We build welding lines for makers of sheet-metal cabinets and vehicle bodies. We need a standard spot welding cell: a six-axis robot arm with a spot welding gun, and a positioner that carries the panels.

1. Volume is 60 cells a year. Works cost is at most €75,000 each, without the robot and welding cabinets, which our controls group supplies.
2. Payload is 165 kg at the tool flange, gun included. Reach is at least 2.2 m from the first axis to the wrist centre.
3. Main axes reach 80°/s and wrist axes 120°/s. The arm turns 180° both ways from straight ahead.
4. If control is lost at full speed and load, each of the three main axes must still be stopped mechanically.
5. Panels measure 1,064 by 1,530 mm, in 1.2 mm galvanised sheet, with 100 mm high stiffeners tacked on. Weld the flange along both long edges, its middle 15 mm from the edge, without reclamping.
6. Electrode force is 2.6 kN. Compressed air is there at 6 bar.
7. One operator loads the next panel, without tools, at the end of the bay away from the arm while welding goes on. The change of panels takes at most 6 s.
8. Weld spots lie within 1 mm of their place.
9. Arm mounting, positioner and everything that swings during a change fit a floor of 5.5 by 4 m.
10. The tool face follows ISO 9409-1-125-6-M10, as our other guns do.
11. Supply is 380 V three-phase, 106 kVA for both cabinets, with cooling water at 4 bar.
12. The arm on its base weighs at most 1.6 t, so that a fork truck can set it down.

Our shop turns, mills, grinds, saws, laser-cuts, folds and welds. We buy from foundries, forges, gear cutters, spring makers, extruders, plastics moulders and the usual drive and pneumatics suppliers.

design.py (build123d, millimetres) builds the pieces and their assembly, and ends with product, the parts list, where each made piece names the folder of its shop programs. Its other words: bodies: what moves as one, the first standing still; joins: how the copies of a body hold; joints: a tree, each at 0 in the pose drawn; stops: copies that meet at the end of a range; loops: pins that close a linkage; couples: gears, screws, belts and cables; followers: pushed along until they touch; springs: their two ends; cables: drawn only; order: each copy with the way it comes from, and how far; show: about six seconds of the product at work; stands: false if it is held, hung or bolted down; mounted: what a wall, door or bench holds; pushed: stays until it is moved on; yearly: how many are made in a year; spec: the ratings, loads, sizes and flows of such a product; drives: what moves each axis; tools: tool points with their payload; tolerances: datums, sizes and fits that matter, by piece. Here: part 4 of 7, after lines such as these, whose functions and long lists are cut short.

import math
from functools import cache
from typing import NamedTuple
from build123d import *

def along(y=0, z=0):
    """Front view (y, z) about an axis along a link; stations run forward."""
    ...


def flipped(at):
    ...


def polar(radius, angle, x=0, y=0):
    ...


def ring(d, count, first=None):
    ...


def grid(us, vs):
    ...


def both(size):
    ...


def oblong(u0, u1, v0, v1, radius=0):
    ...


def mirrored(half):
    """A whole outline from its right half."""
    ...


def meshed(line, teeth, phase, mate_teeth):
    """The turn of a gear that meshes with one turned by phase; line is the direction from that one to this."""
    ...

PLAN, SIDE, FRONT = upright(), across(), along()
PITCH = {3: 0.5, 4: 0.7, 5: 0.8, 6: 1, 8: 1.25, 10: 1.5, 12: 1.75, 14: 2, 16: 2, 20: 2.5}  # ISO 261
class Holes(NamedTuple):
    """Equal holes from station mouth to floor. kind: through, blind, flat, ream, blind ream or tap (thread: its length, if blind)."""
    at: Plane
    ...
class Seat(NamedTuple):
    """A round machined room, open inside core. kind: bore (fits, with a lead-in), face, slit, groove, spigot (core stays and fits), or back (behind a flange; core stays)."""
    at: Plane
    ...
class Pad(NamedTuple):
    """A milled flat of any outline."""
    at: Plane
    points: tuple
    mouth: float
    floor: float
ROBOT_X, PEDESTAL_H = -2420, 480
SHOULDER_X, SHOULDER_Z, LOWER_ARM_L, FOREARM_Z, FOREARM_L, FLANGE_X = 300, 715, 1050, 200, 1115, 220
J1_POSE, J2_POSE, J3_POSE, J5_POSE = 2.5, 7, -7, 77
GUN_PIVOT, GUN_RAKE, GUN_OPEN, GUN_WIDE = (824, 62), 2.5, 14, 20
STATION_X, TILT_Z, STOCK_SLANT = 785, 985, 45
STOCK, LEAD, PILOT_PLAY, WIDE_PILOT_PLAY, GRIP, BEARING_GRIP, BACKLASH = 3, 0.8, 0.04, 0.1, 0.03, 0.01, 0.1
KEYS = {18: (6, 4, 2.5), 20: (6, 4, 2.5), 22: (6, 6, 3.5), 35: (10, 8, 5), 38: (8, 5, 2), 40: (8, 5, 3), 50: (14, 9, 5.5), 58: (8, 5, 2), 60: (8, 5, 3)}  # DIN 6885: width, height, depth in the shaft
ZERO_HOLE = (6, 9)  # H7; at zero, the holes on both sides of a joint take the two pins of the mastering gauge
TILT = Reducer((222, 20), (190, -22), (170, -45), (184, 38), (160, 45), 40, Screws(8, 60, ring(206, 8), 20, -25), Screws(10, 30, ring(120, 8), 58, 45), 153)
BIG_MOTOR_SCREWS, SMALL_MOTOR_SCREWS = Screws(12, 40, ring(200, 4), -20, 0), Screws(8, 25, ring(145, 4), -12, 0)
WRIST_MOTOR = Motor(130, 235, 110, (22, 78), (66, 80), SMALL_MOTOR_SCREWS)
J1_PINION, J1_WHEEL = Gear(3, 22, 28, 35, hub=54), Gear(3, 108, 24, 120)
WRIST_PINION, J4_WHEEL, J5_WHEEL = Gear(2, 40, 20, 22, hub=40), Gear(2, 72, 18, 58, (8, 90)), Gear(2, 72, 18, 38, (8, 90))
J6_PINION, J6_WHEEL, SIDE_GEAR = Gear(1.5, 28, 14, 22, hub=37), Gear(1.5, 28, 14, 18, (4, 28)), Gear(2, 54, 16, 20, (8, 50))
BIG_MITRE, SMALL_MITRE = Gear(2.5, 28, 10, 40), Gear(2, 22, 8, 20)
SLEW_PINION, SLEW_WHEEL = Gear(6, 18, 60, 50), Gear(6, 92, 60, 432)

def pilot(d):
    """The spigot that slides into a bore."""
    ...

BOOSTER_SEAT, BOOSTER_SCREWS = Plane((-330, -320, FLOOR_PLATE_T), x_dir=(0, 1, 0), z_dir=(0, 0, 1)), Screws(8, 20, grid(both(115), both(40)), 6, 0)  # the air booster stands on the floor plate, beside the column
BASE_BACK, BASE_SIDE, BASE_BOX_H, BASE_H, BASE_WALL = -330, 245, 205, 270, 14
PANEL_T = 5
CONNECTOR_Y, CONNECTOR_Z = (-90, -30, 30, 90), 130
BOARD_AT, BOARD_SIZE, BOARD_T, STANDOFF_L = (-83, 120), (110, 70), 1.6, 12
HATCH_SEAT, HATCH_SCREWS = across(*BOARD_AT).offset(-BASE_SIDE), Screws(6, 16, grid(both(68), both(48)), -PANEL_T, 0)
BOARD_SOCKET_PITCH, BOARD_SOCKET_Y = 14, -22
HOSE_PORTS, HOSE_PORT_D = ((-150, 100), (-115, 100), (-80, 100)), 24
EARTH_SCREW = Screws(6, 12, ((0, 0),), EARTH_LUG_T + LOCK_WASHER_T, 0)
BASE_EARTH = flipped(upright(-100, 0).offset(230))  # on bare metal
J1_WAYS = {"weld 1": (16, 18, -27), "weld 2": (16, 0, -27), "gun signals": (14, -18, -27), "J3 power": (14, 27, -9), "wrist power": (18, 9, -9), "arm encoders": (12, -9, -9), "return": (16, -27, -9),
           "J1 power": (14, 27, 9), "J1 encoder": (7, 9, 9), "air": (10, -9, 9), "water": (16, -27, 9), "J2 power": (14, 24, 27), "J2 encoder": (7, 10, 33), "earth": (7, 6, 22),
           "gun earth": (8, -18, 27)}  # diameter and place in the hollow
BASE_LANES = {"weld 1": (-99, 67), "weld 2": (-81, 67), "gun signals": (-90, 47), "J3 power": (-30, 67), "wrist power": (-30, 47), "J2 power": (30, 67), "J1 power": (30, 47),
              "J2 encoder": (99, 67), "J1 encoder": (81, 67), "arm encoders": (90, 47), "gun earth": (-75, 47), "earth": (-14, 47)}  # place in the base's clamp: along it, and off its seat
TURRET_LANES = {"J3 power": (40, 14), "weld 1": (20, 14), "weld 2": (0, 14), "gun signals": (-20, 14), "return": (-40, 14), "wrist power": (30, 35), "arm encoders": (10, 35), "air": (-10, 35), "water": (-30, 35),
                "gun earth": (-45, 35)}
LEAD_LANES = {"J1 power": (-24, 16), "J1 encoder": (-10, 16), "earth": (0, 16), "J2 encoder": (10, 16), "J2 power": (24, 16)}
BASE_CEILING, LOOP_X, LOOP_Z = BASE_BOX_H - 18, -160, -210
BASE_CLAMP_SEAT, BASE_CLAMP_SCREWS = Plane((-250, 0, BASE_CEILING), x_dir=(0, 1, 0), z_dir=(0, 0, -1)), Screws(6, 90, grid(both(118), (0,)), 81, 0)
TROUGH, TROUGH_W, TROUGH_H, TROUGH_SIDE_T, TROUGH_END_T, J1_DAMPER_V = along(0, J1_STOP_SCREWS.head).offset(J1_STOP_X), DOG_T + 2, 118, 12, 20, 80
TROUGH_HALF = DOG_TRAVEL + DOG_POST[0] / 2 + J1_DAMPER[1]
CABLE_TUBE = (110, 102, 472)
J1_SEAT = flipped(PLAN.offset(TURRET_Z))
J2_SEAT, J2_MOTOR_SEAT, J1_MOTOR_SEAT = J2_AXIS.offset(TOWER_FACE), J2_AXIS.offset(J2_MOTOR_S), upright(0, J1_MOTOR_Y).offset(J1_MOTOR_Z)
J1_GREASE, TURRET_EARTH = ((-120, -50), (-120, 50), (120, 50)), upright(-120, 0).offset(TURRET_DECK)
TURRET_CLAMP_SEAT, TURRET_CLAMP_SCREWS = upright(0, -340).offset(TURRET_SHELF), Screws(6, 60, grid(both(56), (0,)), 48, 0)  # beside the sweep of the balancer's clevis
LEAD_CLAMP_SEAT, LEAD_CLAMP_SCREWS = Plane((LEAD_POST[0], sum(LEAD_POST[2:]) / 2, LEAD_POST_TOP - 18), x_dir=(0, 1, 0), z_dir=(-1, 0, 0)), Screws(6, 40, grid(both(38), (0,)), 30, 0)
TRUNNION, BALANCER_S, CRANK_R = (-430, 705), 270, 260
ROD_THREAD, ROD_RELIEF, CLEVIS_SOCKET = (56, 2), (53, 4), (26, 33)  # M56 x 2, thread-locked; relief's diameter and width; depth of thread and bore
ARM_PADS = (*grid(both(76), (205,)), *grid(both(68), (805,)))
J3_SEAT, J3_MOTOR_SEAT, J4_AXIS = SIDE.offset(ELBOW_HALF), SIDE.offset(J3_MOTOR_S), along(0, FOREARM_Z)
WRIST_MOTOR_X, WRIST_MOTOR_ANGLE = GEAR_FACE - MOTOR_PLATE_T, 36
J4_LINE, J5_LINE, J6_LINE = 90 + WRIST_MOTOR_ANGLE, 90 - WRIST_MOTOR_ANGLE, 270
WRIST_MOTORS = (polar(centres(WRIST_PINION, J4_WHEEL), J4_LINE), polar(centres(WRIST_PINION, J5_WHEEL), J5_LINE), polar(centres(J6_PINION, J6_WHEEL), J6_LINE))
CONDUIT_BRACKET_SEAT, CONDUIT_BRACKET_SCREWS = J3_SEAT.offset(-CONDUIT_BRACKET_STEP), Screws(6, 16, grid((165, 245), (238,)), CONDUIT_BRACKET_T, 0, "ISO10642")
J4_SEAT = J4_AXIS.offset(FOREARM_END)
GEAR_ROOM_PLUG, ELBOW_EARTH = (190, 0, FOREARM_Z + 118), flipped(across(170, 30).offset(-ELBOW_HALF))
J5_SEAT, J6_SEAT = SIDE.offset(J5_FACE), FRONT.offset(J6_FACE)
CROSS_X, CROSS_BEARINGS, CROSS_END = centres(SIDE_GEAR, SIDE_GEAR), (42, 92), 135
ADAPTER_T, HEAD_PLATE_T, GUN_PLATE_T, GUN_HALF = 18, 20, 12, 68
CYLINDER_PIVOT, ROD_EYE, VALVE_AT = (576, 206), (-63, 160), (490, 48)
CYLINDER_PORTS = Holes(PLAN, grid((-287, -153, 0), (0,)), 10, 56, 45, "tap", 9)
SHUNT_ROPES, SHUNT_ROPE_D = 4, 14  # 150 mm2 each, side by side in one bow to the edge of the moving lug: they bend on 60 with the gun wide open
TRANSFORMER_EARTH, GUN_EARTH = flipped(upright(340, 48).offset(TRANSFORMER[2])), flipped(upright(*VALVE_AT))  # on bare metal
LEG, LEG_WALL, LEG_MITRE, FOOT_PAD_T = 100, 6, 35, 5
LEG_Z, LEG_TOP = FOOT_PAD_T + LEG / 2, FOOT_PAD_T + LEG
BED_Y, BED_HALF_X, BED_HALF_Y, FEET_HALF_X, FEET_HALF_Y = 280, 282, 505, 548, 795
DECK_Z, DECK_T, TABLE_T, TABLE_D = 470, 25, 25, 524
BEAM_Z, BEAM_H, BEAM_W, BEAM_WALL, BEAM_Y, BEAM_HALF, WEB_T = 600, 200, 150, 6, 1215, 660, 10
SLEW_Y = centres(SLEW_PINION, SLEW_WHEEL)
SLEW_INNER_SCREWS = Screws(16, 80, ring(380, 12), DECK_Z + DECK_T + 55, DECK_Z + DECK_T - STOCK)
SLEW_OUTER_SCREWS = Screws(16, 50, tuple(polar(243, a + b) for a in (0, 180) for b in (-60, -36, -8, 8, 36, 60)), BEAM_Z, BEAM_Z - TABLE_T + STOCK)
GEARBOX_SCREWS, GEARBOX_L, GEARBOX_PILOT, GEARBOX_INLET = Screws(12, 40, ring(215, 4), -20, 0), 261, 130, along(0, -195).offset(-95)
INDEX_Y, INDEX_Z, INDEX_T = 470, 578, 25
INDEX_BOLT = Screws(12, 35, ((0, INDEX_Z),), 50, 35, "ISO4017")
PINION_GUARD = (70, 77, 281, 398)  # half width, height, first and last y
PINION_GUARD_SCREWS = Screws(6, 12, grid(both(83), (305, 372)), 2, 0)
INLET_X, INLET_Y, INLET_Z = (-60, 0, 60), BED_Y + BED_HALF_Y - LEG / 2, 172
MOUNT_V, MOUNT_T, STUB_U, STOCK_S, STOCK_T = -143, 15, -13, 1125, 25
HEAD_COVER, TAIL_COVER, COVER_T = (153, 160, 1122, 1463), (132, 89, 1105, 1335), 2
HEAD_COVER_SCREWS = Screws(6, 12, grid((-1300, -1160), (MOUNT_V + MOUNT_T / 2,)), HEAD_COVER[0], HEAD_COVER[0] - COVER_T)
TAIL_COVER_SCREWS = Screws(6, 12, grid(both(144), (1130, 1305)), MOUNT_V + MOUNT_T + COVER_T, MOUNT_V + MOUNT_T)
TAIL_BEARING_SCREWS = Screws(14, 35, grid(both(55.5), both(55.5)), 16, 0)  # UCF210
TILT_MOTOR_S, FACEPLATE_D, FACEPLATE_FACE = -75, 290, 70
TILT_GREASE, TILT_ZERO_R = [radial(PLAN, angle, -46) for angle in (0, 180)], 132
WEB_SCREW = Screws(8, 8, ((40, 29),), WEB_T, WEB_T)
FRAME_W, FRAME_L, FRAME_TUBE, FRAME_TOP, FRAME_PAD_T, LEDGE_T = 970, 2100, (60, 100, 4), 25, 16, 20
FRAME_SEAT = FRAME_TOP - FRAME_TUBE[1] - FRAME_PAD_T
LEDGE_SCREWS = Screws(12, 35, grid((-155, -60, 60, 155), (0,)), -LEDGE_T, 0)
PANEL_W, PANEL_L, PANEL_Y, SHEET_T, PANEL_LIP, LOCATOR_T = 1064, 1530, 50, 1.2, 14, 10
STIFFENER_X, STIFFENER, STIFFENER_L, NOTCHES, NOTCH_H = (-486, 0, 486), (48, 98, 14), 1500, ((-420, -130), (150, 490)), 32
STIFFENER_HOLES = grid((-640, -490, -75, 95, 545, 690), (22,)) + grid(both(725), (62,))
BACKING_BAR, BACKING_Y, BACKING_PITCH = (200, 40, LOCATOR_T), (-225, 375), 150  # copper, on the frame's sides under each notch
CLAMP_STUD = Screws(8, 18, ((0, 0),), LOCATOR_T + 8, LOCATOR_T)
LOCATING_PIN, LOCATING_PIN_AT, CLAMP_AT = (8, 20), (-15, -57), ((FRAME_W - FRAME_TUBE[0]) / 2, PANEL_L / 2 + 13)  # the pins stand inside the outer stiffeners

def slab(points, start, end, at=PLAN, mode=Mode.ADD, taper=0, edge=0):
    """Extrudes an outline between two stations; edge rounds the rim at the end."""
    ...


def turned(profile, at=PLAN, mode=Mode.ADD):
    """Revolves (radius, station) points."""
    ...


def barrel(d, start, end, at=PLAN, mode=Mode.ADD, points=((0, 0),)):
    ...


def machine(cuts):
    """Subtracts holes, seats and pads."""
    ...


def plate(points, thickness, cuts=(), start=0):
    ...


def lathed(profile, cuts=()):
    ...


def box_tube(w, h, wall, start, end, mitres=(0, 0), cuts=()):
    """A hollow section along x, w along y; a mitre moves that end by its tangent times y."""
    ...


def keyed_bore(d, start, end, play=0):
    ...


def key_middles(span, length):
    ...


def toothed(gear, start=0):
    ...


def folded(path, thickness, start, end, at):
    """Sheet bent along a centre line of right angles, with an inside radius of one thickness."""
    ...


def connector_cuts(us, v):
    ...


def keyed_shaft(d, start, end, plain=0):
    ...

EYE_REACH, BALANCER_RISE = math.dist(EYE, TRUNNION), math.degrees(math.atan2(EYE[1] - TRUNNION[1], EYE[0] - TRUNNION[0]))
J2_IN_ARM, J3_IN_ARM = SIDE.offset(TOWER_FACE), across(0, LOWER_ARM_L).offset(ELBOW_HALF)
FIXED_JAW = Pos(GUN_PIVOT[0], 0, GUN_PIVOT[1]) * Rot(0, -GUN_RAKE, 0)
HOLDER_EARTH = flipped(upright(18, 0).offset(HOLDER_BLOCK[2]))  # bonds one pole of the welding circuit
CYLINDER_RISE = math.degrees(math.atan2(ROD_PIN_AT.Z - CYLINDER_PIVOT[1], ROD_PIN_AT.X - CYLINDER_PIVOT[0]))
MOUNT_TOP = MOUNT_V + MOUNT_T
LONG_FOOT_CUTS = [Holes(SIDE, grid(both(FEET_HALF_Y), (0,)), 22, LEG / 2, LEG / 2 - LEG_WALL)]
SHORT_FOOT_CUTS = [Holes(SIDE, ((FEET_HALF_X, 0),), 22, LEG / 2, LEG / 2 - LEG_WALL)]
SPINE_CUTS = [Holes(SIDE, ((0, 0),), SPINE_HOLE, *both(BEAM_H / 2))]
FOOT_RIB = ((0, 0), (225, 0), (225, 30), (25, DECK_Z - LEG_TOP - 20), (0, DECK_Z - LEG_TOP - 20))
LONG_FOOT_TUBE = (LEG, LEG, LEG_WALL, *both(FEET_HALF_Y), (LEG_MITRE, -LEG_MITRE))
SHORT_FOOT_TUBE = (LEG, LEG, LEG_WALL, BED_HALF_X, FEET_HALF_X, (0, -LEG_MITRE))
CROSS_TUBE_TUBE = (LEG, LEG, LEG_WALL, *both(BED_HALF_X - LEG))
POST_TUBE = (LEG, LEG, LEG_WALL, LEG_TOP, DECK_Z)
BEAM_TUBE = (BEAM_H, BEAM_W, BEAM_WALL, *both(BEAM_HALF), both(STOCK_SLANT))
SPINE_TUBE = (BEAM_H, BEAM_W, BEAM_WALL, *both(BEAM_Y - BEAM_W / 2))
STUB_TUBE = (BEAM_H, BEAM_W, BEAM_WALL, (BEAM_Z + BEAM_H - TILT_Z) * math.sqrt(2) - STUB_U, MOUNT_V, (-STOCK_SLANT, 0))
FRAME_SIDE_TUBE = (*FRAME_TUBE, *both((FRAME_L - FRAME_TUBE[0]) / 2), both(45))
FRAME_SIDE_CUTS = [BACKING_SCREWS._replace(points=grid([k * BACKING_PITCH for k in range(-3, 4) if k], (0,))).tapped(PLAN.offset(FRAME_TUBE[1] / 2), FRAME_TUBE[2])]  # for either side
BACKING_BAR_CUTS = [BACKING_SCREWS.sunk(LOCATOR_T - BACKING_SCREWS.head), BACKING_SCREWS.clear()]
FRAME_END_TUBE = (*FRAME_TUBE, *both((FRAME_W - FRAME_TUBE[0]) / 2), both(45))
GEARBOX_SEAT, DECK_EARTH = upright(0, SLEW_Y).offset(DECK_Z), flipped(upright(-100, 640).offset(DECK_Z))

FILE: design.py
DECK_PLATE = oblong(*both(BED_HALF_X), BED_Y - BED_HALF_Y, BED_Y + BED_HALF_Y, 6)
DECK_PLATE_CUTS = [Holes(PLAN, grid(both(200), (200, 600)) + grid(both(245), (-90,)), 6.6, DECK_Z + DECK_T, DECK_Z),
                   Seat(PLAN, SLEW_WHEEL.bore, DECK_Z + DECK_T, SLEW_INNER_SCREWS.face, 280), Seat(GEARBOX_SEAT, GEARBOX_PILOT, DECK_T, -0.5, GEARBOX_PILOT - 4),
                   SLEW_INNER_SCREWS.tapped(through=DECK_T - STOCK), GEARBOX_SCREWS.tapped(GEARBOX_SEAT, DECK_T), PINION_GUARD_SCREWS.tapped(PLAN.offset(DECK_Z + DECK_T)), EARTH_SCREW.tapped(DECK_EARTH)]
DECK_OPENING = Holes(PLAN, ((0, 0),), DECK_PLATE_CUTS[1].core, DECK_Z + DECK_T, DECK_Z)
INDEX_POST_CUTS = [INDEX_BOLT.tapped(Plane((0, 0, 0), x_dir=(0, 0, -side), z_dir=(side, 0, 0))) for side in both(1)]
WEB_TOOLING = Holes(PLAN, ((60, -455),), 6.6, WEB_T, 0)  # under the conduit
FOOT_PAD_CUTS, BEAM_WEB_CUTS = [Holes(PLAN, ((0, 0),), 22, FOOT_PAD_T, 0)], [WEB_SCREW.tapped(through=WEB_T), WEB_TOOLING]
POSITIONER_PANEL_CUTS = connector_cuts(INLET_X, INLET_Z)
TABLE_PLATE_CUTS = [Holes(PLAN, grid(both(50), both(140)), 6.6, BEAM_Z, BEAM_Z - TABLE_T), Holes(PLAN, ((0, 0),), 100, BEAM_Z, BEAM_Z - TABLE_T),
                    Seat(PLAN, TABLE_D + 6, BEAM_Z - TABLE_T, SLEW_OUTER_SCREWS.face, pilot(SLEW_WHEEL.bore), "spigot"), SLEW_OUTER_SCREWS.clear()]
HEAD_MOUNT_CUTS = [HEAD_COVER_SCREWS._replace(head=side * HEAD_COVER_SCREWS.head, face=side * HEAD_COVER_SCREWS.face).tapped(FRONT) for side in both(1)]
TAIL_MOUNT_CUTS = [TAIL_COVER_SCREWS.tapped(through=MOUNT_T)]
HEADSTOCK_CUTS = [Holes(PLAN, grid(both(110), (-105,)), 6.6, 0, -STOCK_T), Seat(PLAN, TILT.pilot[0], 0, -STOCK_T - 0.5, 186), TILT.case_screws._replace(head=0).clear(),
                  Holes(PLAN, (polar(TILT_ZERO_R, STOCK_SLANT - 90),), ZERO_HOLE[0], 0, -STOCK_T, "ream")]
TAILSTOCK_CUTS = [TAIL_BEARING_SCREWS.tapped(through=STOCK_T), Holes(PLAN, ((0, 0),), 70, 0, -STOCK_T)]
TILT_ADAPTER_PROFILE = ((30, TILT_MOTOR_S + 4), (55, TILT_MOTOR_S + 4), (55, TILT_MOTOR_S + LEAD), (55 + LEAD, TILT_MOTOR_S), (94, TILT_MOTOR_S), (113, -56), (113, -STOCK_T), (pilot(TILT.pilot[0]) / 2, -STOCK_T),
                        (pilot(TILT.pilot[0]) / 2, 2 - STOCK_T), (TILT.pilot[0] / 2 - 0.5, 2.5 - STOCK_T), (87, 2.5 - STOCK_T), (87, -48), (30, -48))
TILT_ADAPTER_CUTS = [TILT.case_screws.tapped(), SMALL_MOTOR_SCREWS.tapped(PLAN.offset(TILT_MOTOR_S)), *(Holes(at, ((0, 0),), 6, 113, 86, "tap", 12) for at in TILT_GREASE)]
FACEPLATE_PROFILE = ((0, TILT.carrier[1]), (TILT.carrier[0] / 2, TILT.carrier[1]), (TILT.carrier[0] / 2, 41 + LEAD), (TILT.carrier[0] / 2 + LEAD, 41), (FACEPLATE_D / 2 - 1, 41), (FACEPLATE_D / 2, 42), (FACEPLATE_D / 2, FACEPLATE_FACE - 1),
                     (FACEPLATE_D / 2 - 1, FACEPLATE_FACE), (71, FACEPLATE_FACE), (71, TILT.carrier_screws.head), (0, TILT.carrier_screws.head))
FACEPLATE_CUTS = [TILT.carrier_screws.clear(), Holes(PLAN, ((0, -TILT_ZERO_R),), ZERO_HOLE[0], FACEPLATE_FACE, 41, "ream")]
TAIL_SPINDLE_PROFILE = ((0, -84), (24, -84), (25 + BEARING_GRIP / 2, -83), (25 + BEARING_GRIP / 2, -28), (31, -28), (31, 23, 4), (pilot(TILT.carrier[0]) / 2, 23), (pilot(TILT.carrier[0]) / 2, TILT.carrier[1]), (0, TILT.carrier[1]))
TAIL_SPINDLE_CUTS = [TILT.carrier_screws.tapped(through=22)]
LEDGE_CUTS, FRAME_PAD_CUTS = [LEDGE_SCREWS.clear()], [LEDGE_SCREWS.tapped(through=FRAME_PAD_T)]
LOCATOR_CUTS = [CLAMP_STUD.tapped(through=LOCATOR_T), Holes(PLAN, (LOCATING_PIN_AT,), LOCATING_PIN[0], LOCATOR_T, 0, "ream")]
PANEL_CLAMP_CUTS = [CLAMP_STUD.clear(), Pad(PLAN, oblong(*both(90), -80, 7, 26), LOCATOR_T, LOCATOR_T + SHEET_T)]
PANEL_CLAMP = mirrored(((10, -25, 9), (10, 20, 3)))


@cache
def make_long_foot():
    return box_tube(*LONG_FOOT_TUBE, cuts=LONG_FOOT_CUTS)


@cache
def make_short_foot():
    return box_tube(*SHORT_FOOT_TUBE, cuts=SHORT_FOOT_CUTS)


@cache
def make_cross_tube():
    return box_tube(*CROSS_TUBE_TUBE)


@cache
def make_post():
    return box_tube(*POST_TUBE)


@cache
def make_beam():
    return box_tube(*BEAM_TUBE)


@cache
def make_spine():
    return box_tube(*SPINE_TUBE, cuts=SPINE_CUTS)


@cache
def make_stub():
    return box_tube(*STUB_TUBE)


@cache
def make_frame_side():
    return box_tube(*FRAME_SIDE_TUBE, FRAME_SIDE_CUTS)


@cache
def make_backing_bar():
    length, width, height = BACKING_BAR
    return plate(oblong(*both(length / 2), *both(width / 2)), height, BACKING_BAR_CUTS)


@cache
def make_frame_end():
    return box_tube(*FRAME_END_TUBE)


@cache
def make_foot_rib():
    return plate(FOOT_RIB, WEB_T, start=-WEB_T / 2)


@cache
def make_foot_pad():
    return plate(oblong(-85, 35, *both(LEG / 2), 3), FOOT_PAD_T, FOOT_PAD_CUTS)


@cache
def make_foot_cap():
    return plate(oblong(*both(LEG / 2 - LEG_WALL), *both(LEG / 2 - LEG_WALL), 8), FOOT_PAD_T)


@cache
def make_deck_plate():
    return plate(DECK_PLATE, DECK_T, [DECK_OPENING, *DECK_PLATE_CUTS], DECK_Z)


@cache
def make_index_post():
    return plate(mirrored(((60, DECK_Z + DECK_T), (INDEX_BOLT.face, INDEX_Z - 22), (INDEX_BOLT.face, BEAM_Z - 6, 3))), INDEX_T, INDEX_POST_CUTS, -INDEX_T / 2)


@cache
def make_index_dog():
    face, side = -INDEX_BOLT.head - 0.625 * INDEX_BOLT.d, -BEAM_W / 2
    return plate(((face, INDEX_Z - 16, 3), (face, BEAM_Z), (side, BEAM_Z), (side, BEAM_Z + 100), (side - 10, BEAM_Z + 100), (side - 45, BEAM_Z, 20), (side - 45, INDEX_Z - 16, 10)), INDEX_T, start=-INDEX_T / 2)


@cache
def make_index_nut():
    return plate(ring(18 / math.cos(math.pi / 6), 6, 0), 10.8, [Holes(PLAN, ((0, 0),), INDEX_BOLT.d, 10.8, 0)])


@cache
def make_table_plate():
    return lathed(oblong(0, TABLE_D / 2, BEAM_Z - TABLE_T, BEAM_Z), TABLE_PLATE_CUTS)


@cache
def make_table_rib():
    return plate(((0, 0), (150, 0), (150, 15), (15, 180), (0, 180)), WEB_T, start=-WEB_T / 2)


@cache
def make_beam_web():
    return plate(mirrored(((240, BEAM_W / 2 - BEAM_WALL), (240, -BEAM_W / 2), (BEAM_W / 2 - BEAM_WALL, -525))), WEB_T, BEAM_WEB_CUTS)


@cache
def make_stub_rib():
    return plate(((0, 0), (0, -190), (-8, -190), (-66, -8), (-66, 0)), WEB_T)


@cache
def make_head_mount():
    return plate(oblong(*both(HEAD_COVER_SCREWS.face), -1360, 8 - STOCK_S), MOUNT_T, HEAD_MOUNT_CUTS, MOUNT_V)


@cache
def make_tail_mount():
    return plate(oblong(*both(158), TAIL_COVER[2], TAIL_COVER[3], 6), MOUNT_T, TAIL_MOUNT_CUTS, MOUNT_V)


@cache
def make_headstock():
    return plate(mirrored(((130, MOUNT_TOP), (124, 124, 120))), STOCK_T, HEADSTOCK_CUTS, -STOCK_T)


@cache
def make_tailstock():
    return plate(mirrored(((108, MOUNT_TOP), (84, 84, 25))), STOCK_T, TAILSTOCK_CUTS, -STOCK_T)


@cache
def make_tilt_adapter():
    return lathed(TILT_ADAPTER_PROFILE, TILT_ADAPTER_CUTS)


@cache
def make_faceplate():
    return lathed(FACEPLATE_PROFILE, FACEPLATE_CUTS)


@cache
def make_tail_spindle():
    return lathed(TAIL_SPINDLE_PROFILE, TAIL_SPINDLE_CUTS)


HEAD_COVER_PATH = ((HEAD_COVER[3] - COVER_T / 2, MOUNT_V - 3), (HEAD_COVER[3] - COVER_T / 2, HEAD_COVER[1] - COVER_T / 2), (HEAD_COVER[2], HEAD_COVER[1] - COVER_T / 2))
HEAD_COVER_SIDE_CUTS = [HEAD_COVER_SCREWS.clear(PLAN.offset(-HEAD_COVER_SCREWS.face))]
TAIL_COVER_PATH = mirrored(((156, MOUNT_TOP + COVER_T / 2), (TAIL_COVER[0] - COVER_T / 2, MOUNT_TOP + COVER_T / 2), (TAIL_COVER[0] - COVER_T / 2, TAIL_COVER[1] - COVER_T / 2)))


@cache
def make_head_cover():
    with BuildPart() as cover:
        folded(HEAD_COVER_PATH, COVER_T, *both(HEAD_COVER_SCREWS.face), SIDE)
    return cover.part


@cache
def make_tail_cover():
    with BuildPart() as cover:
        folded(TAIL_COVER_PATH, COVER_T, COVER_T - TAIL_COVER[3], -TAIL_COVER[2], SIDE)
        machine([TAIL_COVER_SCREWS.clear()])
    return cover.part


@cache
def make_head_cover_side():
    _, top, first, last = HEAD_COVER
    return plate(((-first, top), (-last, top, 2 * COVER_T), (-last, MOUNT_V - 3), (-first, MOUNT_V - 3)), COVER_T, HEAD_COVER_SIDE_CUTS)


@cache
def make_tail_cover_end():
    return plate(mirrored(((TAIL_COVER[0], MOUNT_TOP + 1), (*TAIL_COVER[:2], 2 * COVER_T))), COVER_T)


PINION_GUARD_PATH = mirrored(((PINION_GUARD[0] + 24, COVER_T / 2), (PINION_GUARD[0] - COVER_T / 2, COVER_T / 2), (PINION_GUARD[0] - COVER_T / 2, PINION_GUARD[1] - COVER_T / 2)))


@cache
def make_pinion_guard():
    with BuildPart() as guard:
        folded(PINION_GUARD_PATH, COVER_T, -PINION_GUARD[3], -PINION_GUARD[2], SIDE)
        machine([PINION_GUARD_SCREWS.clear()])
    return guard.part


@cache
def make_pinion_guard_end():
    return plate(mirrored(((PINION_GUARD[0], 1), (*PINION_GUARD[:2], 2 * COVER_T))), COVER_T)


@cache
def make_positioner_panel():
    return plate(mirrored(((100, LEG_TOP), (100, 2 * INLET_Z - LEG_TOP, 10))), PANEL_T, POSITIONER_PANEL_CUTS, -PANEL_T)


@cache
def make_ledge():
    return plate(oblong(*both(180), -35, STOCK_S - FACEPLATE_FACE - (FRAME_L - FRAME_TUBE[0]) / 2, 3), LEDGE_T, LEDGE_CUTS, -LEDGE_T)


@cache
def make_frame_pad():
    return plate(oblong(*both(195), *both(FRAME_TUBE[0] / 2 - 2), 3), FRAME_PAD_T, FRAME_PAD_CUTS)


@cache
def make_locator():
    return plate(oblong(*both(26), -77, 24, 4), LOCATOR_T, LOCATOR_CUTS)


@cache
def make_panel_clamp():
    """A strap clamp: the heel stands on the locator, the nose on the sheet. With its cam lever up, a quarter turn takes it 3 clear of the panel."""
    return plate(PANEL_CLAMP, CLAMP_STUD.head - LOCATOR_T, PANEL_CLAMP_CUTS, LOCATOR_T)


@cache
def make_cam_lever():
    """Shut past centre on its thrust plate. The stud is set once and locked in the locator."""
    with BuildPart() as lever:
        barrel(CLAMP_STUD.d, -CLAMP_STUD.length, 0)
        barrel(20, 0, 4)
        barrel(18, *both(8), along(0, 12))
        slab(((0, 20), (0, 12), (40, 9, 60), (80, 9, 2), (80, 14, 2), (40, 15, 60)), *both(7), FRONT)
    return lever.part


PANEL_PATH = mirrored(((PANEL_W / 2, -PANEL_LIP), (PANEL_W / 2, SHEET_T / 2)))
STIFFENER_PATH = mirrored(((STIFFENER[0] / 2 + STIFFENER[2], SHEET_T / 2), (STIFFENER[0] / 2, SHEET_T / 2), (STIFFENER[0] / 2, STIFFENER[1])))


@cache
def make_workpiece():
    """The panel comes with its stiffeners tacked on, and with a hole and a slot for the frame's two pins."""
    half, pin, bore = STIFFENER[0] / 2, (LOCATING_PIN_AT[0] - CLAMP_AT[0], LOCATING_PIN_AT[1] + CLAMP_AT[1]), LOCATING_PIN[0] + 0.2
    with BuildPart() as channel:
        folded(STIFFENER_PATH, SHEET_T, *both(STIFFENER_L / 2), SIDE)
        for notch in NOTCHES:
            slab(oblong(*notch, NOTCH_H, 2 * STIFFENER[1]), *both(STIFFENER[0]), FRONT, Mode.SUBTRACT)
        slab(oblong(*both(half), *both(STIFFENER_L / 2 - 70)), NOTCH_H - SHEET_T, NOTCH_H)
        for side in both(1):
            slab(oblong(*both(half), 2, STIFFENER[1] - 3), side * (STIFFENER_L / 2 - 4), side * (STIFFENER_L / 2 - 4 - SHEET_T), SIDE)
        machine([Holes(PLAN, grid((0,), both(STIFFENER_L / 2 - 35)), 26, STIFFENER[1] + SHEET_T, NOTCH_H), Holes(FRONT, STIFFENER_HOLES, 7, *both(STIFFENER[0]))])
    with BuildPart() as panel:
        folded(PANEL_PATH, SHEET_T, *both(PANEL_L / 2), SIDE)
        with BuildSketch():
            with Locations(pin):
                Circle(bore / 2)
            with Locations((-pin[0], -pin[1])):
                SlotOverall(bore + 3, bore, rotation=math.degrees(math.atan2(pin[1], pin[0])))
        extrude(amount=SHEET_T, mode=Mode.SUBTRACT)
        with Locations(*((x, 0, SHEET_T) for x in STIFFENER_X)):
            add(channel.part)
    return panel.part


SLEW_Z, RACE_R = DECK_Z + DECK_T, SLEW_WHEEL.bore / 2


@cache
def make_slewing_inner():
    seat, top, spigot = SLEW_INNER_SCREWS.face, SLEW_INNER_SCREWS.head, pilot(SLEW_WHEEL.bore) / 2
    return lathed(((168, seat), (spigot, seat), (spigot, SLEW_Z + 4), (RACE_R - 0.1, SLEW_Z + 5), (RACE_R - 0.1, top), (168, top)), [SLEW_INNER_SCREWS.clear()])


@cache
def make_slewing_outer():
    with BuildPart() as gear:
        toothed(SLEW_WHEEL, SLEW_Z + 10)
        barrel(TABLE_D, SLEW_Z + 10, SLEW_OUTER_SCREWS.face)
        barrel(SLEW_WHEEL.bore, SLEW_Z, BEAM_Z, mode=Mode.SUBTRACT)
        machine([SLEW_OUTER_SCREWS.tapped()])
    return gear.part


@cache
def make_gearbox():
    spigot = pilot(GEARBOX_PILOT) / 2
    with BuildPart() as case:
        slab(oblong(*both(92), *both(92), 10), GEARBOX_SCREWS.head, 0)
        turned(((0, 130 - GEARBOX_L), (82, 130 - GEARBOX_L), (82, 0), (spigot, 0), (spigot, 19), (spigot - 1, 20), (0, 20)))
        slab(oblong(*both(66), *both(66), 10), 0, 160, GEARBOX_INLET)
        for d, start, end in ((WRIST_MOTOR.pilot, 0, 4), (30, 4, 8), (40.1, 7.8, 120.2)):
            barrel(d, start, end, GEARBOX_INLET, Mode.SUBTRACT)
        barrel(SLEW_PINION.bore + 0.1, GEARBOX_INLET.origin.Z + 15, 20, mode=Mode.SUBTRACT)
        barrel(SLEW_PINION.bore + 20.1, -40.1, -19.9, mode=Mode.SUBTRACT)
        machine([GEARBOX_SCREWS.clear(), SMALL_MOTOR_SCREWS.tapped(GEARBOX_INLET)])
    return case.part


@cache
def make_gearbox_output():
    with BuildPart() as shaft:
        barrel(SLEW_PINION.bore, GEARBOX_INLET.origin.Z + 20.5, DECK_T + 10)
        barrel(SLEW_PINION.bore + 20, -40, -20)
        keyed_shaft(SLEW_PINION.bore, DECK_T + 10, DECK_T + 70)
    return shaft.part


@cache
def make_gearbox_input():
    with BuildPart() as hub:
        barrel(40, 8, 120)
        keyed_bore(WRIST_MOTOR.shaft[0], 8, WRIST_MOTOR.shaft[1] + 1, PILOT_PLAY)
    return hub.part


@cache
def make_tail_bearing():
    with BuildPart() as housing:
        slab(oblong(*both(71.5), *both(71.5), 16), 0, TAIL_BEARING_SCREWS.head)
        turned(((0, 0), (58, 0), (54, 40, 6), (0, 40)))
        barrel(63.1, 0, 40, mode=Mode.SUBTRACT)
        machine([TAIL_BEARING_SCREWS.clear()])
    return housing.part


# ---------------------------------------------------------------- where the links stand
ROBOT = Pos(ROBOT_X, 0, 0)
BASE = ROBOT * Pos(0, 0, PEDESTAL_H)
TURRET = BASE * Rot(0, 0, J1_POSE)
ARM = TURRET * Pos(SHOULDER_X, 0, SHOULDER_Z) * Rot(0, J2_POSE, 0)
ELBOW = ARM * Pos(0, 0, LOWER_ARM_L) * Rot(0, J3_POSE, 0)
WRIST = ELBOW * Pos(FOREARM_L, 0, FOREARM_Z)
SWING = WRIST * Rot(0, J5_POSE, 0)
JAW = SWING * FIXED_JAW
LEVER = JAW * Rot(0, -GUN_OPEN, 0)
CYLINDER = SWING * Pos(CYLINDER_PIVOT[0], 0, CYLINDER_PIVOT[1]) * Rot(0, -CYLINDER_RISE, 0)
BALANCER = TURRET * Pos(TRUNNION[0], -BALANCER_S, TRUNNION[1]) * Rot(0, -BALANCER_RISE, 0)
CLEVIS = BALANCER * Pos(EYE_REACH, 0, 0)
WORLD, OVER, ABOUT = Location(), Rot(180, 0, 0), Rot(0, 0, 180)
HALVES, QUARTERS = (WORLD, ABOUT), [Rot(0, 0, a) for a in range(0, 360, 90)]
STATIONS = [half * Pos(-STATION_X, 0, TILT_Z) for half in HALVES]
SLANTS = [station * Rot(0, -STOCK_SLANT, 0) for station in STATIONS]
ACROSS, ALONG, LEFT, UP_END = SIDE.location, FRONT.location, flipped(SIDE).location, Rot(0, -90, 0)


def at(station, turn=0):
    return Pos(0, 0, station) * Rot(0, 0, turn)


TAIL = ACROSS * at(-STOCK_S)
HEAD = ABOUT * TAIL
J1_AT, J2_AT, J3_AT, J4_AT, J5_AT, J6_AT = (link * seat.location for link, seat in ((TURRET, J1_SEAT), (TURRET, J2_SEAT), (ELBOW, J3_SEAT), (ELBOW, J4_SEAT), (WRIST, J5_SEAT), (SWING, J6_SEAT)))
J1_OUT, J2_OUT, J3_OUT, J5_OUT = (link * seat.location for link, seat in ((BASE, J1_SEAT), (ARM, J2_IN_ARM), (ARM, J3_IN_ARM), (SWING, J5_SEAT)))
J1_MOTOR, J2_MOTOR, J3_MOTOR = TURRET * flipped(J1_MOTOR_SEAT).location, TURRET * J2_MOTOR_SEAT.location, ELBOW * J3_MOTOR_SEAT.location * at(0, -90)
SHAFTS, BARREL = ELBOW * J4_AXIS.location, BALANCER * ALONG
J4_MOTOR, J5_MOTOR, J6_MOTOR = (SHAFTS * Pos(u, v, WRIST_MOTOR_X) for u, v in WRIST_MOTORS)
GEARBOX = GEARBOX_SEAT.location
SLEW_MOTOR = GEARBOX * GEARBOX_INLET.location
REAR_PANEL, SERVICES = BASE * ALONG * at(BASE_BACK), BASE * ACROSS * at(BASE_SIDE + PANEL_T)
INLET_PANEL, EARTHS = ACROSS * at(-INLET_Y), (BASE * BASE_EARTH.location * at(0, 90), DECK_EARTH.location)
TURRET_LUG, ELBOW_LUG = TURRET * TURRET_EARTH.location, ELBOW * ELBOW_EARTH.location
TRANSFORMER_LUG, GUN_LUG, HOLDER_LUG = SWING * TRANSFORMER_EARTH.location, SWING * ACROSS * at(-GUN_HALF - GUN_PLATE_T) * GUN_EARTH.location * at(0, 90), JAW * HOLDER_EARTH.location * ABOUT
CONNECTORS = [panel * Pos(u, v, -PANEL_T) * OVER for panel, us, v in ((REAR_PANEL, CONNECTOR_Y, CONNECTOR_Z), (INLET_PANEL, INLET_X, INLET_Z)) for u in us]
HATCH, J1_STOP, BASE_CLAMP = (BASE * seat.location for seat in (HATCH_SEAT, TROUGH, BASE_CLAMP_SEAT))
BOOSTER = ROBOT * BOOSTER_SEAT.location
CONDUIT_BRACKET_AT = ELBOW * CONDUIT_BRACKET_SEAT.location
TROUGH_ENDS = [J1_STOP * Rot(0, turn, 0) * at(-TROUGH_HALF) for turn in both(90)]
BOARD, TURRET_CLAMP, LEAD_CLAMP = HATCH * at(STANDOFF_L), TURRET * TURRET_CLAMP_SEAT.location, TURRET * LEAD_CLAMP_SEAT.location
TRUNNIONS, EARS = ([frame * side for side in (ACROSS, LEFT)] for frame in (BALANCER, BALANCER * Rot(0, BALANCER_RISE, 0)))
VALVE = SWING * ACROSS * Pos(*VALVE_AT, GUN_HALF + GUN_PLATE_T)
FRAME_ENDS = [half * Pos(0, (FRAME_L - FRAME_TUBE[0]) / 2, FRAME_SEAT) for half in HALVES]
FRAME_MIDDLE = FRAME_TOP - FRAME_TUBE[1] / 2
PANELS = [Pos(side * STATION_X, PANEL_Y, TILT_Z + FRAME_TOP) for side in both(1)]
CLAMPS = [half * Pos(x, CLAMP_AT[1]) for half in HALVES for x in both(CLAMP_AT[0])]
BACKINGS = [Pos(x, y, FRAME_TOP) * QUARTERS[1] for x in both(CLAMP_AT[0]) for y in BACKING_Y]
BED = [Pos(0, BED_Y) * half for half in HALVES]
POST_X, POST_Y = BED_HALF_X - LEG / 2, BED_HALF_Y - LEG / 2

TOES = [bed * toe for bed in BED for toe in (*(Pos(POST_X, y) * at(0, math.copysign(90, y)) for y in both(FEET_HALF_Y)), *(Pos(FEET_HALF_X, y) for y in both(POST_Y)))]
INDEX_SIDES = [Pos(0, INDEX_Y) * half * ALONG for half in HALVES[::-1]]

# Each gear is turned so that its teeth stand in its mate's gaps.
J1_ROTOR = J1_MOTOR * at(0, -meshed(90, J1_WHEEL.teeth, 0, J1_PINION.teeth))
J4_ROTOR = J4_MOTOR * at(0, meshed(J4_LINE, J4_WHEEL.teeth, 0, WRIST_PINION.teeth))
J5_ROTOR = J5_MOTOR * at(0, meshed(J5_LINE, J5_WHEEL.teeth, 0, WRIST_PINION.teeth))
J6_ROTOR = J6_MOTOR * at(0, meshed(J6_LINE, J6_WHEEL.teeth, 0, J6_PINION.teeth))
SLEW_OUTPUT = GEARBOX * at(0, meshed(90, SLEW_WHEEL.teeth, 0, SLEW_PINION.teeth))
WRIST_APEX = WRIST * ALONG * OVER
J5_INPUT = WRIST * ACROSS * at(0, 180 / BIG_MITRE.teeth)
IDLER_TURN = 180 / SMALL_MITRE.teeth
IDLER = WRIST * LEFT * at(0, IDLER_TURN)
CROSS_TURN = meshed(0, SIDE_GEAR.teeth, IDLER_TURN - J5_POSE, SIDE_GEAR.teeth)
CROSS = SWING * Pos(CROSS_X, 0, 0) * LEFT * at(0, CROSS_TURN)
J6_INPUT = SWING * ALONG * at(CROSS_X, IDLER_TURN - CROSS_TURN)


def key_places(shaft, hubs, span, length):
    return [shaft * ALONG * Pos(0, middle, d / 2 - KEYS[d][2]) for d, middle in zip(hubs, key_middles(span, length))]


# ---------------------------------------------------------------- cables and hoses
X, Y, Z, BACK, RIGHT, DOWN = (1, 0, 0), (0, 1, 0), (0, 0, 1), (-1, 0, 0), (0, -1, 0), (0, 0, -1)


def point(frame, *where):
    return [round(v, 4) for v in (frame * Pos(*where or (0, 0, 0))).position]


def heading(frame, way):
    return [round(v, 8) for v in (frame * Pos(*way)).position - frame.position]


LINKS = {"floor": BASE, "turret": TURRET, "lower arm": ARM, "elbow": ELBOW, "gun": SWING, "moving arm": LEVER, "cylinder": CYLINDER, "beam": WORLD}


def via(body, *points, frame=None):
    """Points of a route on one body; a fourth item is the direction there."""
    frame = LINKS[body] if frame is None else frame
    return [(body, Vector(point(frame, *p[:3])), Vector(heading(frame, p[3])).normalized() if p[3:] else None) for p in points]


def tangents(route):
    legs = [(b[1] - a[1]).normalized() for a, b in zip(route, route[1:])]
    means = [legs[0], *((a + b).normalized() for a, b in zip(legs, legs[1:])), legs[-1]]
    return [mean if way is None else way for (_, _, way), mean in zip(route, means)]


def sections(route, side=RIGHT):
    """The body and the cross-section at each point of a route, with x toward one side."""
    return [(body, Plane(p, x_dir=Vector(side) - way * way.dot(Vector(side)), z_dir=way).location) for (body, p, _), way in zip(route, tangents(route))]


def beside(route, u, v):
    return [stop for body, section in sections(route) for stop in via(body, (u, v, 0), frame=section)]


def cable(d, finish, route):
    return {"d": d, "finish": finish, "through": [[body, [round(v, 1) for v in p], [round(v, 3) for v in way]] for (body, p, _), way in zip(route, tangents(route))]}


def ties(route, stops, radius, u=0, v=0, side=RIGHT):
    """Cable ties round a bundle, at some of its route's points."""
    return [cable(4, "white plastic", via(body, *((*polar(radius, a, u, v), 0) for a in range(0, 361, 45)), frame=section)) for body, section in (sections(route, side)[k] for k in stops)]


def from_connector(way):
    """From the back of its connector through the base's clamp, and down."""
    y, drop = BASE_LANES[way]
    z = BASE_CEILING - drop
    return via("floor", (BASE_BACK + 14, y, z, X), (LOOP_X - 65, y, z, X), (LOOP_X + z - CONNECTOR_Z, y, CONNECTOR_Z - 65, DOWN))


def through_j1(way, start):
    """On down into the pedestal, round the loop and up the hollow of J1."""
    _, x, y = J1_WAYS[way]
    u, v, _ = start[-1][1] - BASE.position
    return (start + via("floor", (u, v, LOOP_Z, DOWN), ((u + x) / 2, (v + y) / 2, LOOP_Z - math.hypot(x - u, y - v) / 2), (x, y, LOOP_Z, Z))
            + via("turret", (x, y, CABLE_TUBE[2] + 10, Z)))


# From the turret's clamp round the outside of the shoulder, and in by the lower arm's bottom window.
SHOULDER_LOOP = via("turret", (150, -425, 484), (240, -450, 525), (300, -440, 630)) + via("lower arm", (0, -345, 60), (0, -305, 220, Z))
BUNDLE = dict(zip(("wrist power", "J3 power", "weld 1", "weld 2", "gun signals", "arm encoders", "return", "water", "air"), grid((-18, 0, 18), (-18, 0, 18)))) | {"gun earth": (28, 9)}


def to_lower_arm(way, start):
    """Through J1, over the turret's deck, through its clamp and into the lower arm."""
    (_, x, y), (u, v) = J1_WAYS[way], TURRET_LANES[way]
    return (through_j1(way, start) + via("turret", (x, -85, CABLE_TUBE[2] + 95 + y, RIGHT)) + via("turret", (u, 118, v + 6), (u, 16, v, RIGHT), (u, -16, v, RIGHT), frame=TURRET_CLAMP)
            + beside(SHOULDER_LOOP, *BUNDLE[way]))


def to_turret(way):
    """From its connector through J1, and up through the clamp on the turret's post."""
    u, v = LEAD_LANES[way]
    return through_j1(way, from_connector(way)) + via("turret", (u, 16, v, RIGHT), (u, -16, v, RIGHT), frame=LEAD_CLAMP)


def to_lug(body, lug):
    return via(body, (55, 0, 15), (20, 0, 2), frame=lug)


def through_arm(dx, dy):
    """Up the lower arm and out by its top window, dx ahead of its middle and dy further out."""
    return via("lower arm", (dx, -290 - dy, 340, Z), (dx, -290 - dy, 860, Z), (dx - 45, -290 - dy, 1010 - dy), (dx - 45, -360 - dy / 2, 1090 - dx / 2 - 1.2 * dy))


def from_grommet(port, y):
    """A hose's way in through the base's side, and down."""
    return via("floor", (port[0], -262, port[1], Y), (port[0], y - 70, port[1], Y), (port[0], y, port[1] - 70, DOWN))


# From the top window along the forearm, and in a hanging loop to the gun.
DRESS = via("elbow", (68, -425, -12), (196, -428, -40), (305, -372, -6), (358, -285, 95), (405, -195, 225), (560, -165, 288), (720, -150, 312), (865, -165, 312),
            (990, -215, 232), (1035, -232, 120), (1025, -220, -35), (960, -195, -225), (950, -150, -350), (1030, -95, -392))


def along_beam(half, x, dz):
    return via("floor", (x, INLET_Y - 14, INLET_Z), (x, 560, INLET_Z), (130, 420, 140), (130, 200, 200), frame=Pos(dz, 0)) + via(
        "beam", (8 * math.copysign(1, dz), -12, 430), (8 * math.copysign(1, dz), -12, 580), (8 * math.copysign(1, dz), -12, 815), (dz - 30, -120, 875), (dz - 50, -300, 828), (dz - 10, -555, 824), (dz - 60, -760, 828), (dz - 130, -950, 828),
        (dz - 240, -1170, 828), (-395, dz - 1285, 824), (-500, dz - 1335, 790), (-570, dz - 1360, 720), (-665, dz - 1385, 650), (-735, dz - 1395, 662), (-762, dz - 1395, 765), (-745, dz - 1392, 895), (-728, dz - 1392, 925), frame=half)


BLACK_HOSE, RED_HOSE, BLUE_HOSE, EARTH_WIRE = "black rubber", "#d81e2c plastic", "#2050d8 plastic", "green and yellow plastic"
CONDUIT_D = 42  # corrugated, nominal width 36
WELD_CONDUIT, ARM_CONDUIT, SIGNAL_INLET = through_arm(25, 0), through_arm(-20, 0), (BASE_BACK + 14, CONNECTOR_Y[3], CONNECTOR_Z - 32)
CABLES = [
    *(cable(J1_WAYS[way][0], BLACK_HOSE, to_lower_arm(way, from_connector(way)) + conduit[:1])
      for conduit, ways in ((WELD_CONDUIT, ("weld 1", "weld 2", "gun signals")), (ARM_CONDUIT, ("J3 power", "wrist power", "arm encoders"))) for way in ways),
    cable(CONDUIT_D, BLACK_HOSE, WELD_CONDUIT + DRESS + via("gun", (430, -20, -235), (400, 0, -150))),
    cable(CONDUIT_D, BLACK_HOSE, ARM_CONDUIT
          + via("elbow", (79, -420, 28), (189, -414, 0), (277, -350, 21), (318, -274, 114), (343, -200, 225), (321, -110, 335), (285, 0, 376), (250, 125, 345), (200, 185, 235), (80, 190, 150), (-60, 185, 140))),
    *(cable(16, colour, to_lower_arm(way, via("floor", (-205, -295, 165 + v), (port[0] - 10, -300, 135 + v / 2)) + from_grommet(port, -113)) + through_arm(dx, 34) + beside(DRESS, *side) + via("gun", *tail))
      for colour, v, port, way, dx, side, tail in (
          (RED_HOSE, -24, HOSE_PORTS[0], "return", -8, (20, 21), ((490, -35, -215), (470, -25, -134))),
          (BLUE_HOSE, 24, HOSE_PORTS[1], "water", 12, (3, 29), ((500, 5, -215), (470, 25, -134))))),
    cable(10, BLUE_HOSE, to_lower_arm("air", via("floor", (-400, -295, 175), (-350, -335, 120), (-150, -335, 92)) + from_grommet(HOSE_PORTS[2], -113)) + through_arm(30, 32) + beside(DRESS, 26, 3)[:-1]
          + via("gun", (535, -150, -235), (472, -135, -156), (535, -125, -100), (603, -120, -67), (580, -105, -8), (522, -96, 11))),
    *(cable(J1_WAYS[way][0], BLACK_HOSE, to_turret(way) + via("turret", *tail)) for way, tail in (
        ("J1 power", ((0, 70, 694, Y),)), ("J2 power", ((105, 82, 668), (165, 135, 600), (205, 215, 515), (285, 290, 530), (300, 307, 590))),
        ("J1 encoder", ((40, 50, 740), (0, 96, 804, Y))), ("J2 encoder", ((110, 62, 660), (178, 120, 605), (205, 290, 545), (290, 395, 560), (300, 417, 616))))),
    *(cable(3, "red plastic", via("floor", *((BOARD_SOCKET_PITCH * (k - 2.5), BOARD_SOCKET_Y, z) for z in (7, 35 + 4 * k)), frame=BOARD)
            + via("floor", (-150, 170 - 4 * k, 30), (-230, 150 - 4 * k, 30), (-280, 95, 90), SIGNAL_INLET)) for k in range(6)),  # with slack for the hatch to come out
    cable(5, BLACK_HOSE, via("floor", SIGNAL_INLET, (-270, 60, 80), (-250, -140, 70), (-110, -175, 70), (HOSE_PORTS[2][0], -215, 105, RIGHT), (HOSE_PORTS[2][0], -255, 105, RIGHT),
                             (-130, -270, 215), (-230, -285, 285), (-295, -297, 292))),
    *(cable(12, BLACK_HOSE, via("elbow", (-60, 185, 140), *tail)) for tail in (
        *(((-150, 150, 130), (-165, y + 40, 122), (-115, y, 150), (-110, y, 204)) for y in (-82, -50, 50, 82)), *(((-100, 160, z), (-82, 120, z), (-82, 86, z)) for z in (142, 174)),
        ((-150, 175, 110), (-180, 160, 35), (-125, 160, 0)), ((-130, 215, 115), (-160, 250, 35), (-99, 256, 0)))),
    cable(8, BLUE_HOSE, via("elbow", (400, -195, 190), (400, -150, 90), (365, -70, 15), (304, -46, 5))),
    cable(10, BLUE_HOSE, via("floor", (-330, -305, -328, Z), (-520, -305, -100, Z), (-520, -300, 90, Z), (-450, -295, 175, X))),  # from the booster up to the regulator
    cable(6, BLACK_HOSE, via("elbow", (420, -175, 210), (410, -110, 95), (395, 30, 20), (338, 60, 8))),
    cable(5, BLACK_HOSE, via("gun", (430, -20, -235), (425, -80, -180), (400, -98, -70), (375, -96, 15), (409, -96, 48))),
    *(cable(10, BLUE_HOSE, via("gun", (x, -96, 85), (x + 5, -100, 130), (470, -72, 238)) + via("cylinder", (port, -55, 67), (port, -24, 67))) for x, (port, _) in zip((458, 458, 522), CYLINDER_PORTS.points)),
    cable(14, RED_HOSE, via("gun", (345, -40, 13), (340, -40, 70), (420, -40, 108), (560, -48, 112), (655, -55, 142), (770, -60, 229)) + via("moving arm", (105, -25, 222), (141, 0, 193))),
    cable(14, BLUE_HOSE, via("gun", (375, -15, 13), (372, -15, 60), (440, -10, 92), (600, 35, 115), (705, 48, 215)) + via("moving arm", (20, 25, 212), (90, 12, 218), (112, 0, 183))),
    cable(14, BLUE_HOSE, via("gun", (567, 0, -112), (680, 0, -120), (778, 0, -165), (885, 0, -162)) + via("gun", (112, 0, -183), frame=JAW)),
    cable(14, RED_HOSE, via("gun", (567, 35, -112), (680, 35, -120), (778, 35, -150), (915, 25, -160)) + via("gun", (141, 0, -193), frame=JAW)),
    cable(4, BLACK_HOSE, via("gun", (430, -20, -235), (420, 90, -140), (430, 90, 90)) + via("cylinder", (-110, 60, -20), (-70, 44, 0))),
    *(cable(20, "copper", via("gun", (597, y, -70), (670, y, -75)) + via("gun", (-91, y, -100), frame=JAW)) for y in both(18)),
    *(cable(SHUNT_ROPE_D, "copper", via("gun", (597, y, -22, X), (695, y, -10, (5, 0, 3))) + via("moving arm", (-88, y, 43, (1, 0, 6))))
      for y in (SHUNT_ROPE_D * (k - (SHUNT_ROPES - 1) / 2) for k in range(SHUNT_ROPES))),
    *(cable(15, BLACK_HOSE, along_beam(half, x, dz)) for half, x in zip(HALVES, INLET_X) for dz in both(8)),
    *(cable(d, BLACK_HOSE, via("floor", (INLET_X[2], INLET_Y - 14, INLET_Z), (20, 560, 125), (-200, SLEW_Y + 60 + y, 125), (-290, SLEW_Y + y, 135), (-315, SLEW_Y + y, 189, Z), frame=WORLD)) for d, y in ((14, 16), (7, -16))),
    *(cable(d, EARTH_WIRE, via("floor", (0, 32, -19), (0, 32, -115, DOWN), frame=CONNECTORS[k]) + via("floor", (50, 0, 25), (20, 0, 2), frame=earth))
      for d, k, earth in ((8, 0, EARTHS[0]), (7, 1, EARTHS[0]), (7, 4, EARTHS[1]))),
    cable(7, EARTH_WIRE, to_turret("earth") + via("turret", (10, 50, 648), (-45, 55, 590)) + via("turret", (50, 20, 40), (20, 0, 2), frame=TURRET_LUG)),
    cable(7, EARTH_WIRE, via("elbow", (200, 185, 235), (235, 170, 110)) + to_lug("elbow", ELBOW_LUG)),
    cable(8, EARTH_WIRE, to_lower_arm("gun earth", from_connector("gun earth")) + WELD_CONDUIT + DRESS + via("gun", (430, -20, -235), (418, 25, -185)) + to_lug("gun", TRANSFORMER_LUG)),  # inside the conduit
    cable(8, EARTH_WIRE, to_lug("gun", TRANSFORMER_LUG)[::-1] + via("gun", (440, 82, -148), (485, 96, -85)) + to_lug("gun", GUN_LUG)),
    cable(8, EARTH_WIRE, to_lug("gun", GUN_LUG)[::-1] + via("gun", (560, 96, -85), (640, 88, -132), (720, 55, -140)) + to_lug("gun", HOLDER_LUG)),
    *ties(DRESS, range(12), 32, 4, 8), *ties(SHOULDER_LOOP, (1, 2), 35), *(tie for half in HALVES for tie in ties(along_beam(half, 0, 0), (8, 10, 11, 13, 16, 18), 17, side=X)),
    cable(6, "black plastic", via("elbow", (320, -142, 238, RIGHT), (318, -205, 222), (360, -228, 205), (425, -222, 200), (432, -180, 228), (378, -142, 238, Y))),  # strap on the conduit bracket
    *(cable(6, "black plastic", via("lower arm", (-u, -374, v, Y), (-42, -280, v), (0, -262, v), (48, -280, v), (u, -374, v, RIGHT))) for u, v in ARM_PADS[1::2]),  # straps inside the lower arm
]

# ---------------------------------------------------------------- pieces: what each is, and the body and place of each copy
ORANGE, BLUE, YELLOW, BLACK = "#d9682e paint", "#2143e0 paint", "#f7a400 paint", "#17171a paint"
STEEL, IRON, C45, ALLOY, SHEET, GALVANISED = "mild steel S235", "ductile iron", "steel C45", "alloy steel 42CrMo4", "steel DC01", "galvanised steel DX51D"
ALUMINIUM, BRASS, GEAR_STEEL = "aluminium 6061-T6", "brass CC754S", "case-hardening steel 16MnCr5"
SERVO = "AC servo motor {} kW, {} N m, 3000 rpm at most, 400 V, {} frame, with 24 V brake {} N m and absolute encoder"
MAIN_SERVO, ELBOW_SERVO, WRIST_SERVO, SMALL_SERVO = SERVO.format(5.5, 35, 180, 48), SERVO.format(4.4, 28, 180, 43), SERVO.format(3, 14.3, 130, 16), SERVO.format(2, 9.5, 130, 13)  # rated at 1500 (180 frame) and 2000 rpm
J1_UNIT = "hollow cycloidal reducer 485 mm, 4000 N m, ratio 36.5, with centre gear, main bearings and seals"
J2_UNIT = "cycloidal reducer RV-450E, 4410 N m, ratio 192, with main bearings and seals"
J3_UNIT = "long-carrier cycloidal reducer 325 mm, 4900 N m, ratio 171, with main bearings and seals"
J4_UNIT = "hollow-shaft cycloidal reducer 216 mm, 1070 N m, ratio 70, with main bearings and seals"
J5_UNIT = "cycloidal reducer 186 mm, 1000 N m, ratio 62, with main bearings and seals"
J6_UNIT = "cycloidal reducer 172 mm, 500 N m, ratio 84, with main bearings and seals"
TILT_UNIT = "cycloidal reducer RV-80E, 784 N m, ratio 153, with main bearings and seals"
SLEW_UNIT, SLEW_RING = "right-angle planetary gearbox 180 frame, 800 N m, ratio 70", "four-point ball slewing bearing, 92 outer teeth of module 6"
AIR_CYLINDER, TAIL_UNIT = "three-stage air cylinder, bore 80, stroke 60, 10 bar, with end cushions, trunnions, rod clevis and reed switch", "flanged ball bearing unit UCF210"


def made(material, finish, **more):
    return {"material": material, "finish": finish, **more}


def bought(name, finish="steel", grams=None, tapped=(), stud=None, **more):
    """A bought part; tapped lists its threaded holes, and stud is the diameter and length of its outer thread."""
    threads = [{"male": False, "d": holes.d, "pitch": PITCH[holes.d], "from": holes.at.from_local_coords((*p, holes.mouth)),
                "to": holes.at.from_local_coords((*p, holes.mouth + math.copysign(holes.thread, holes.floor - holes.mouth)))} for holes in tapped for p in holes.points]
    threads += [{"male": True, "d": stud[0], "pitch": PITCH[stud[0]], "from": [0, 0, 0], "to": [0, 0, -stud[1]]}] if stud else []
    return {"bought": name, "finish": finish, **({"grams": grams} if grams else {}), **({"threads": threads} if threads else {}), **more}


def rod_thread(male, axis, start, end):
    return {"male": male, "d": ROD_THREAD[0], "pitch": ROD_THREAD[1], "from": point(axis.offset(start).location), "to": point(axis.offset(end).location)}


def on(body, *locations):
    return [(body, location) for location in locations]
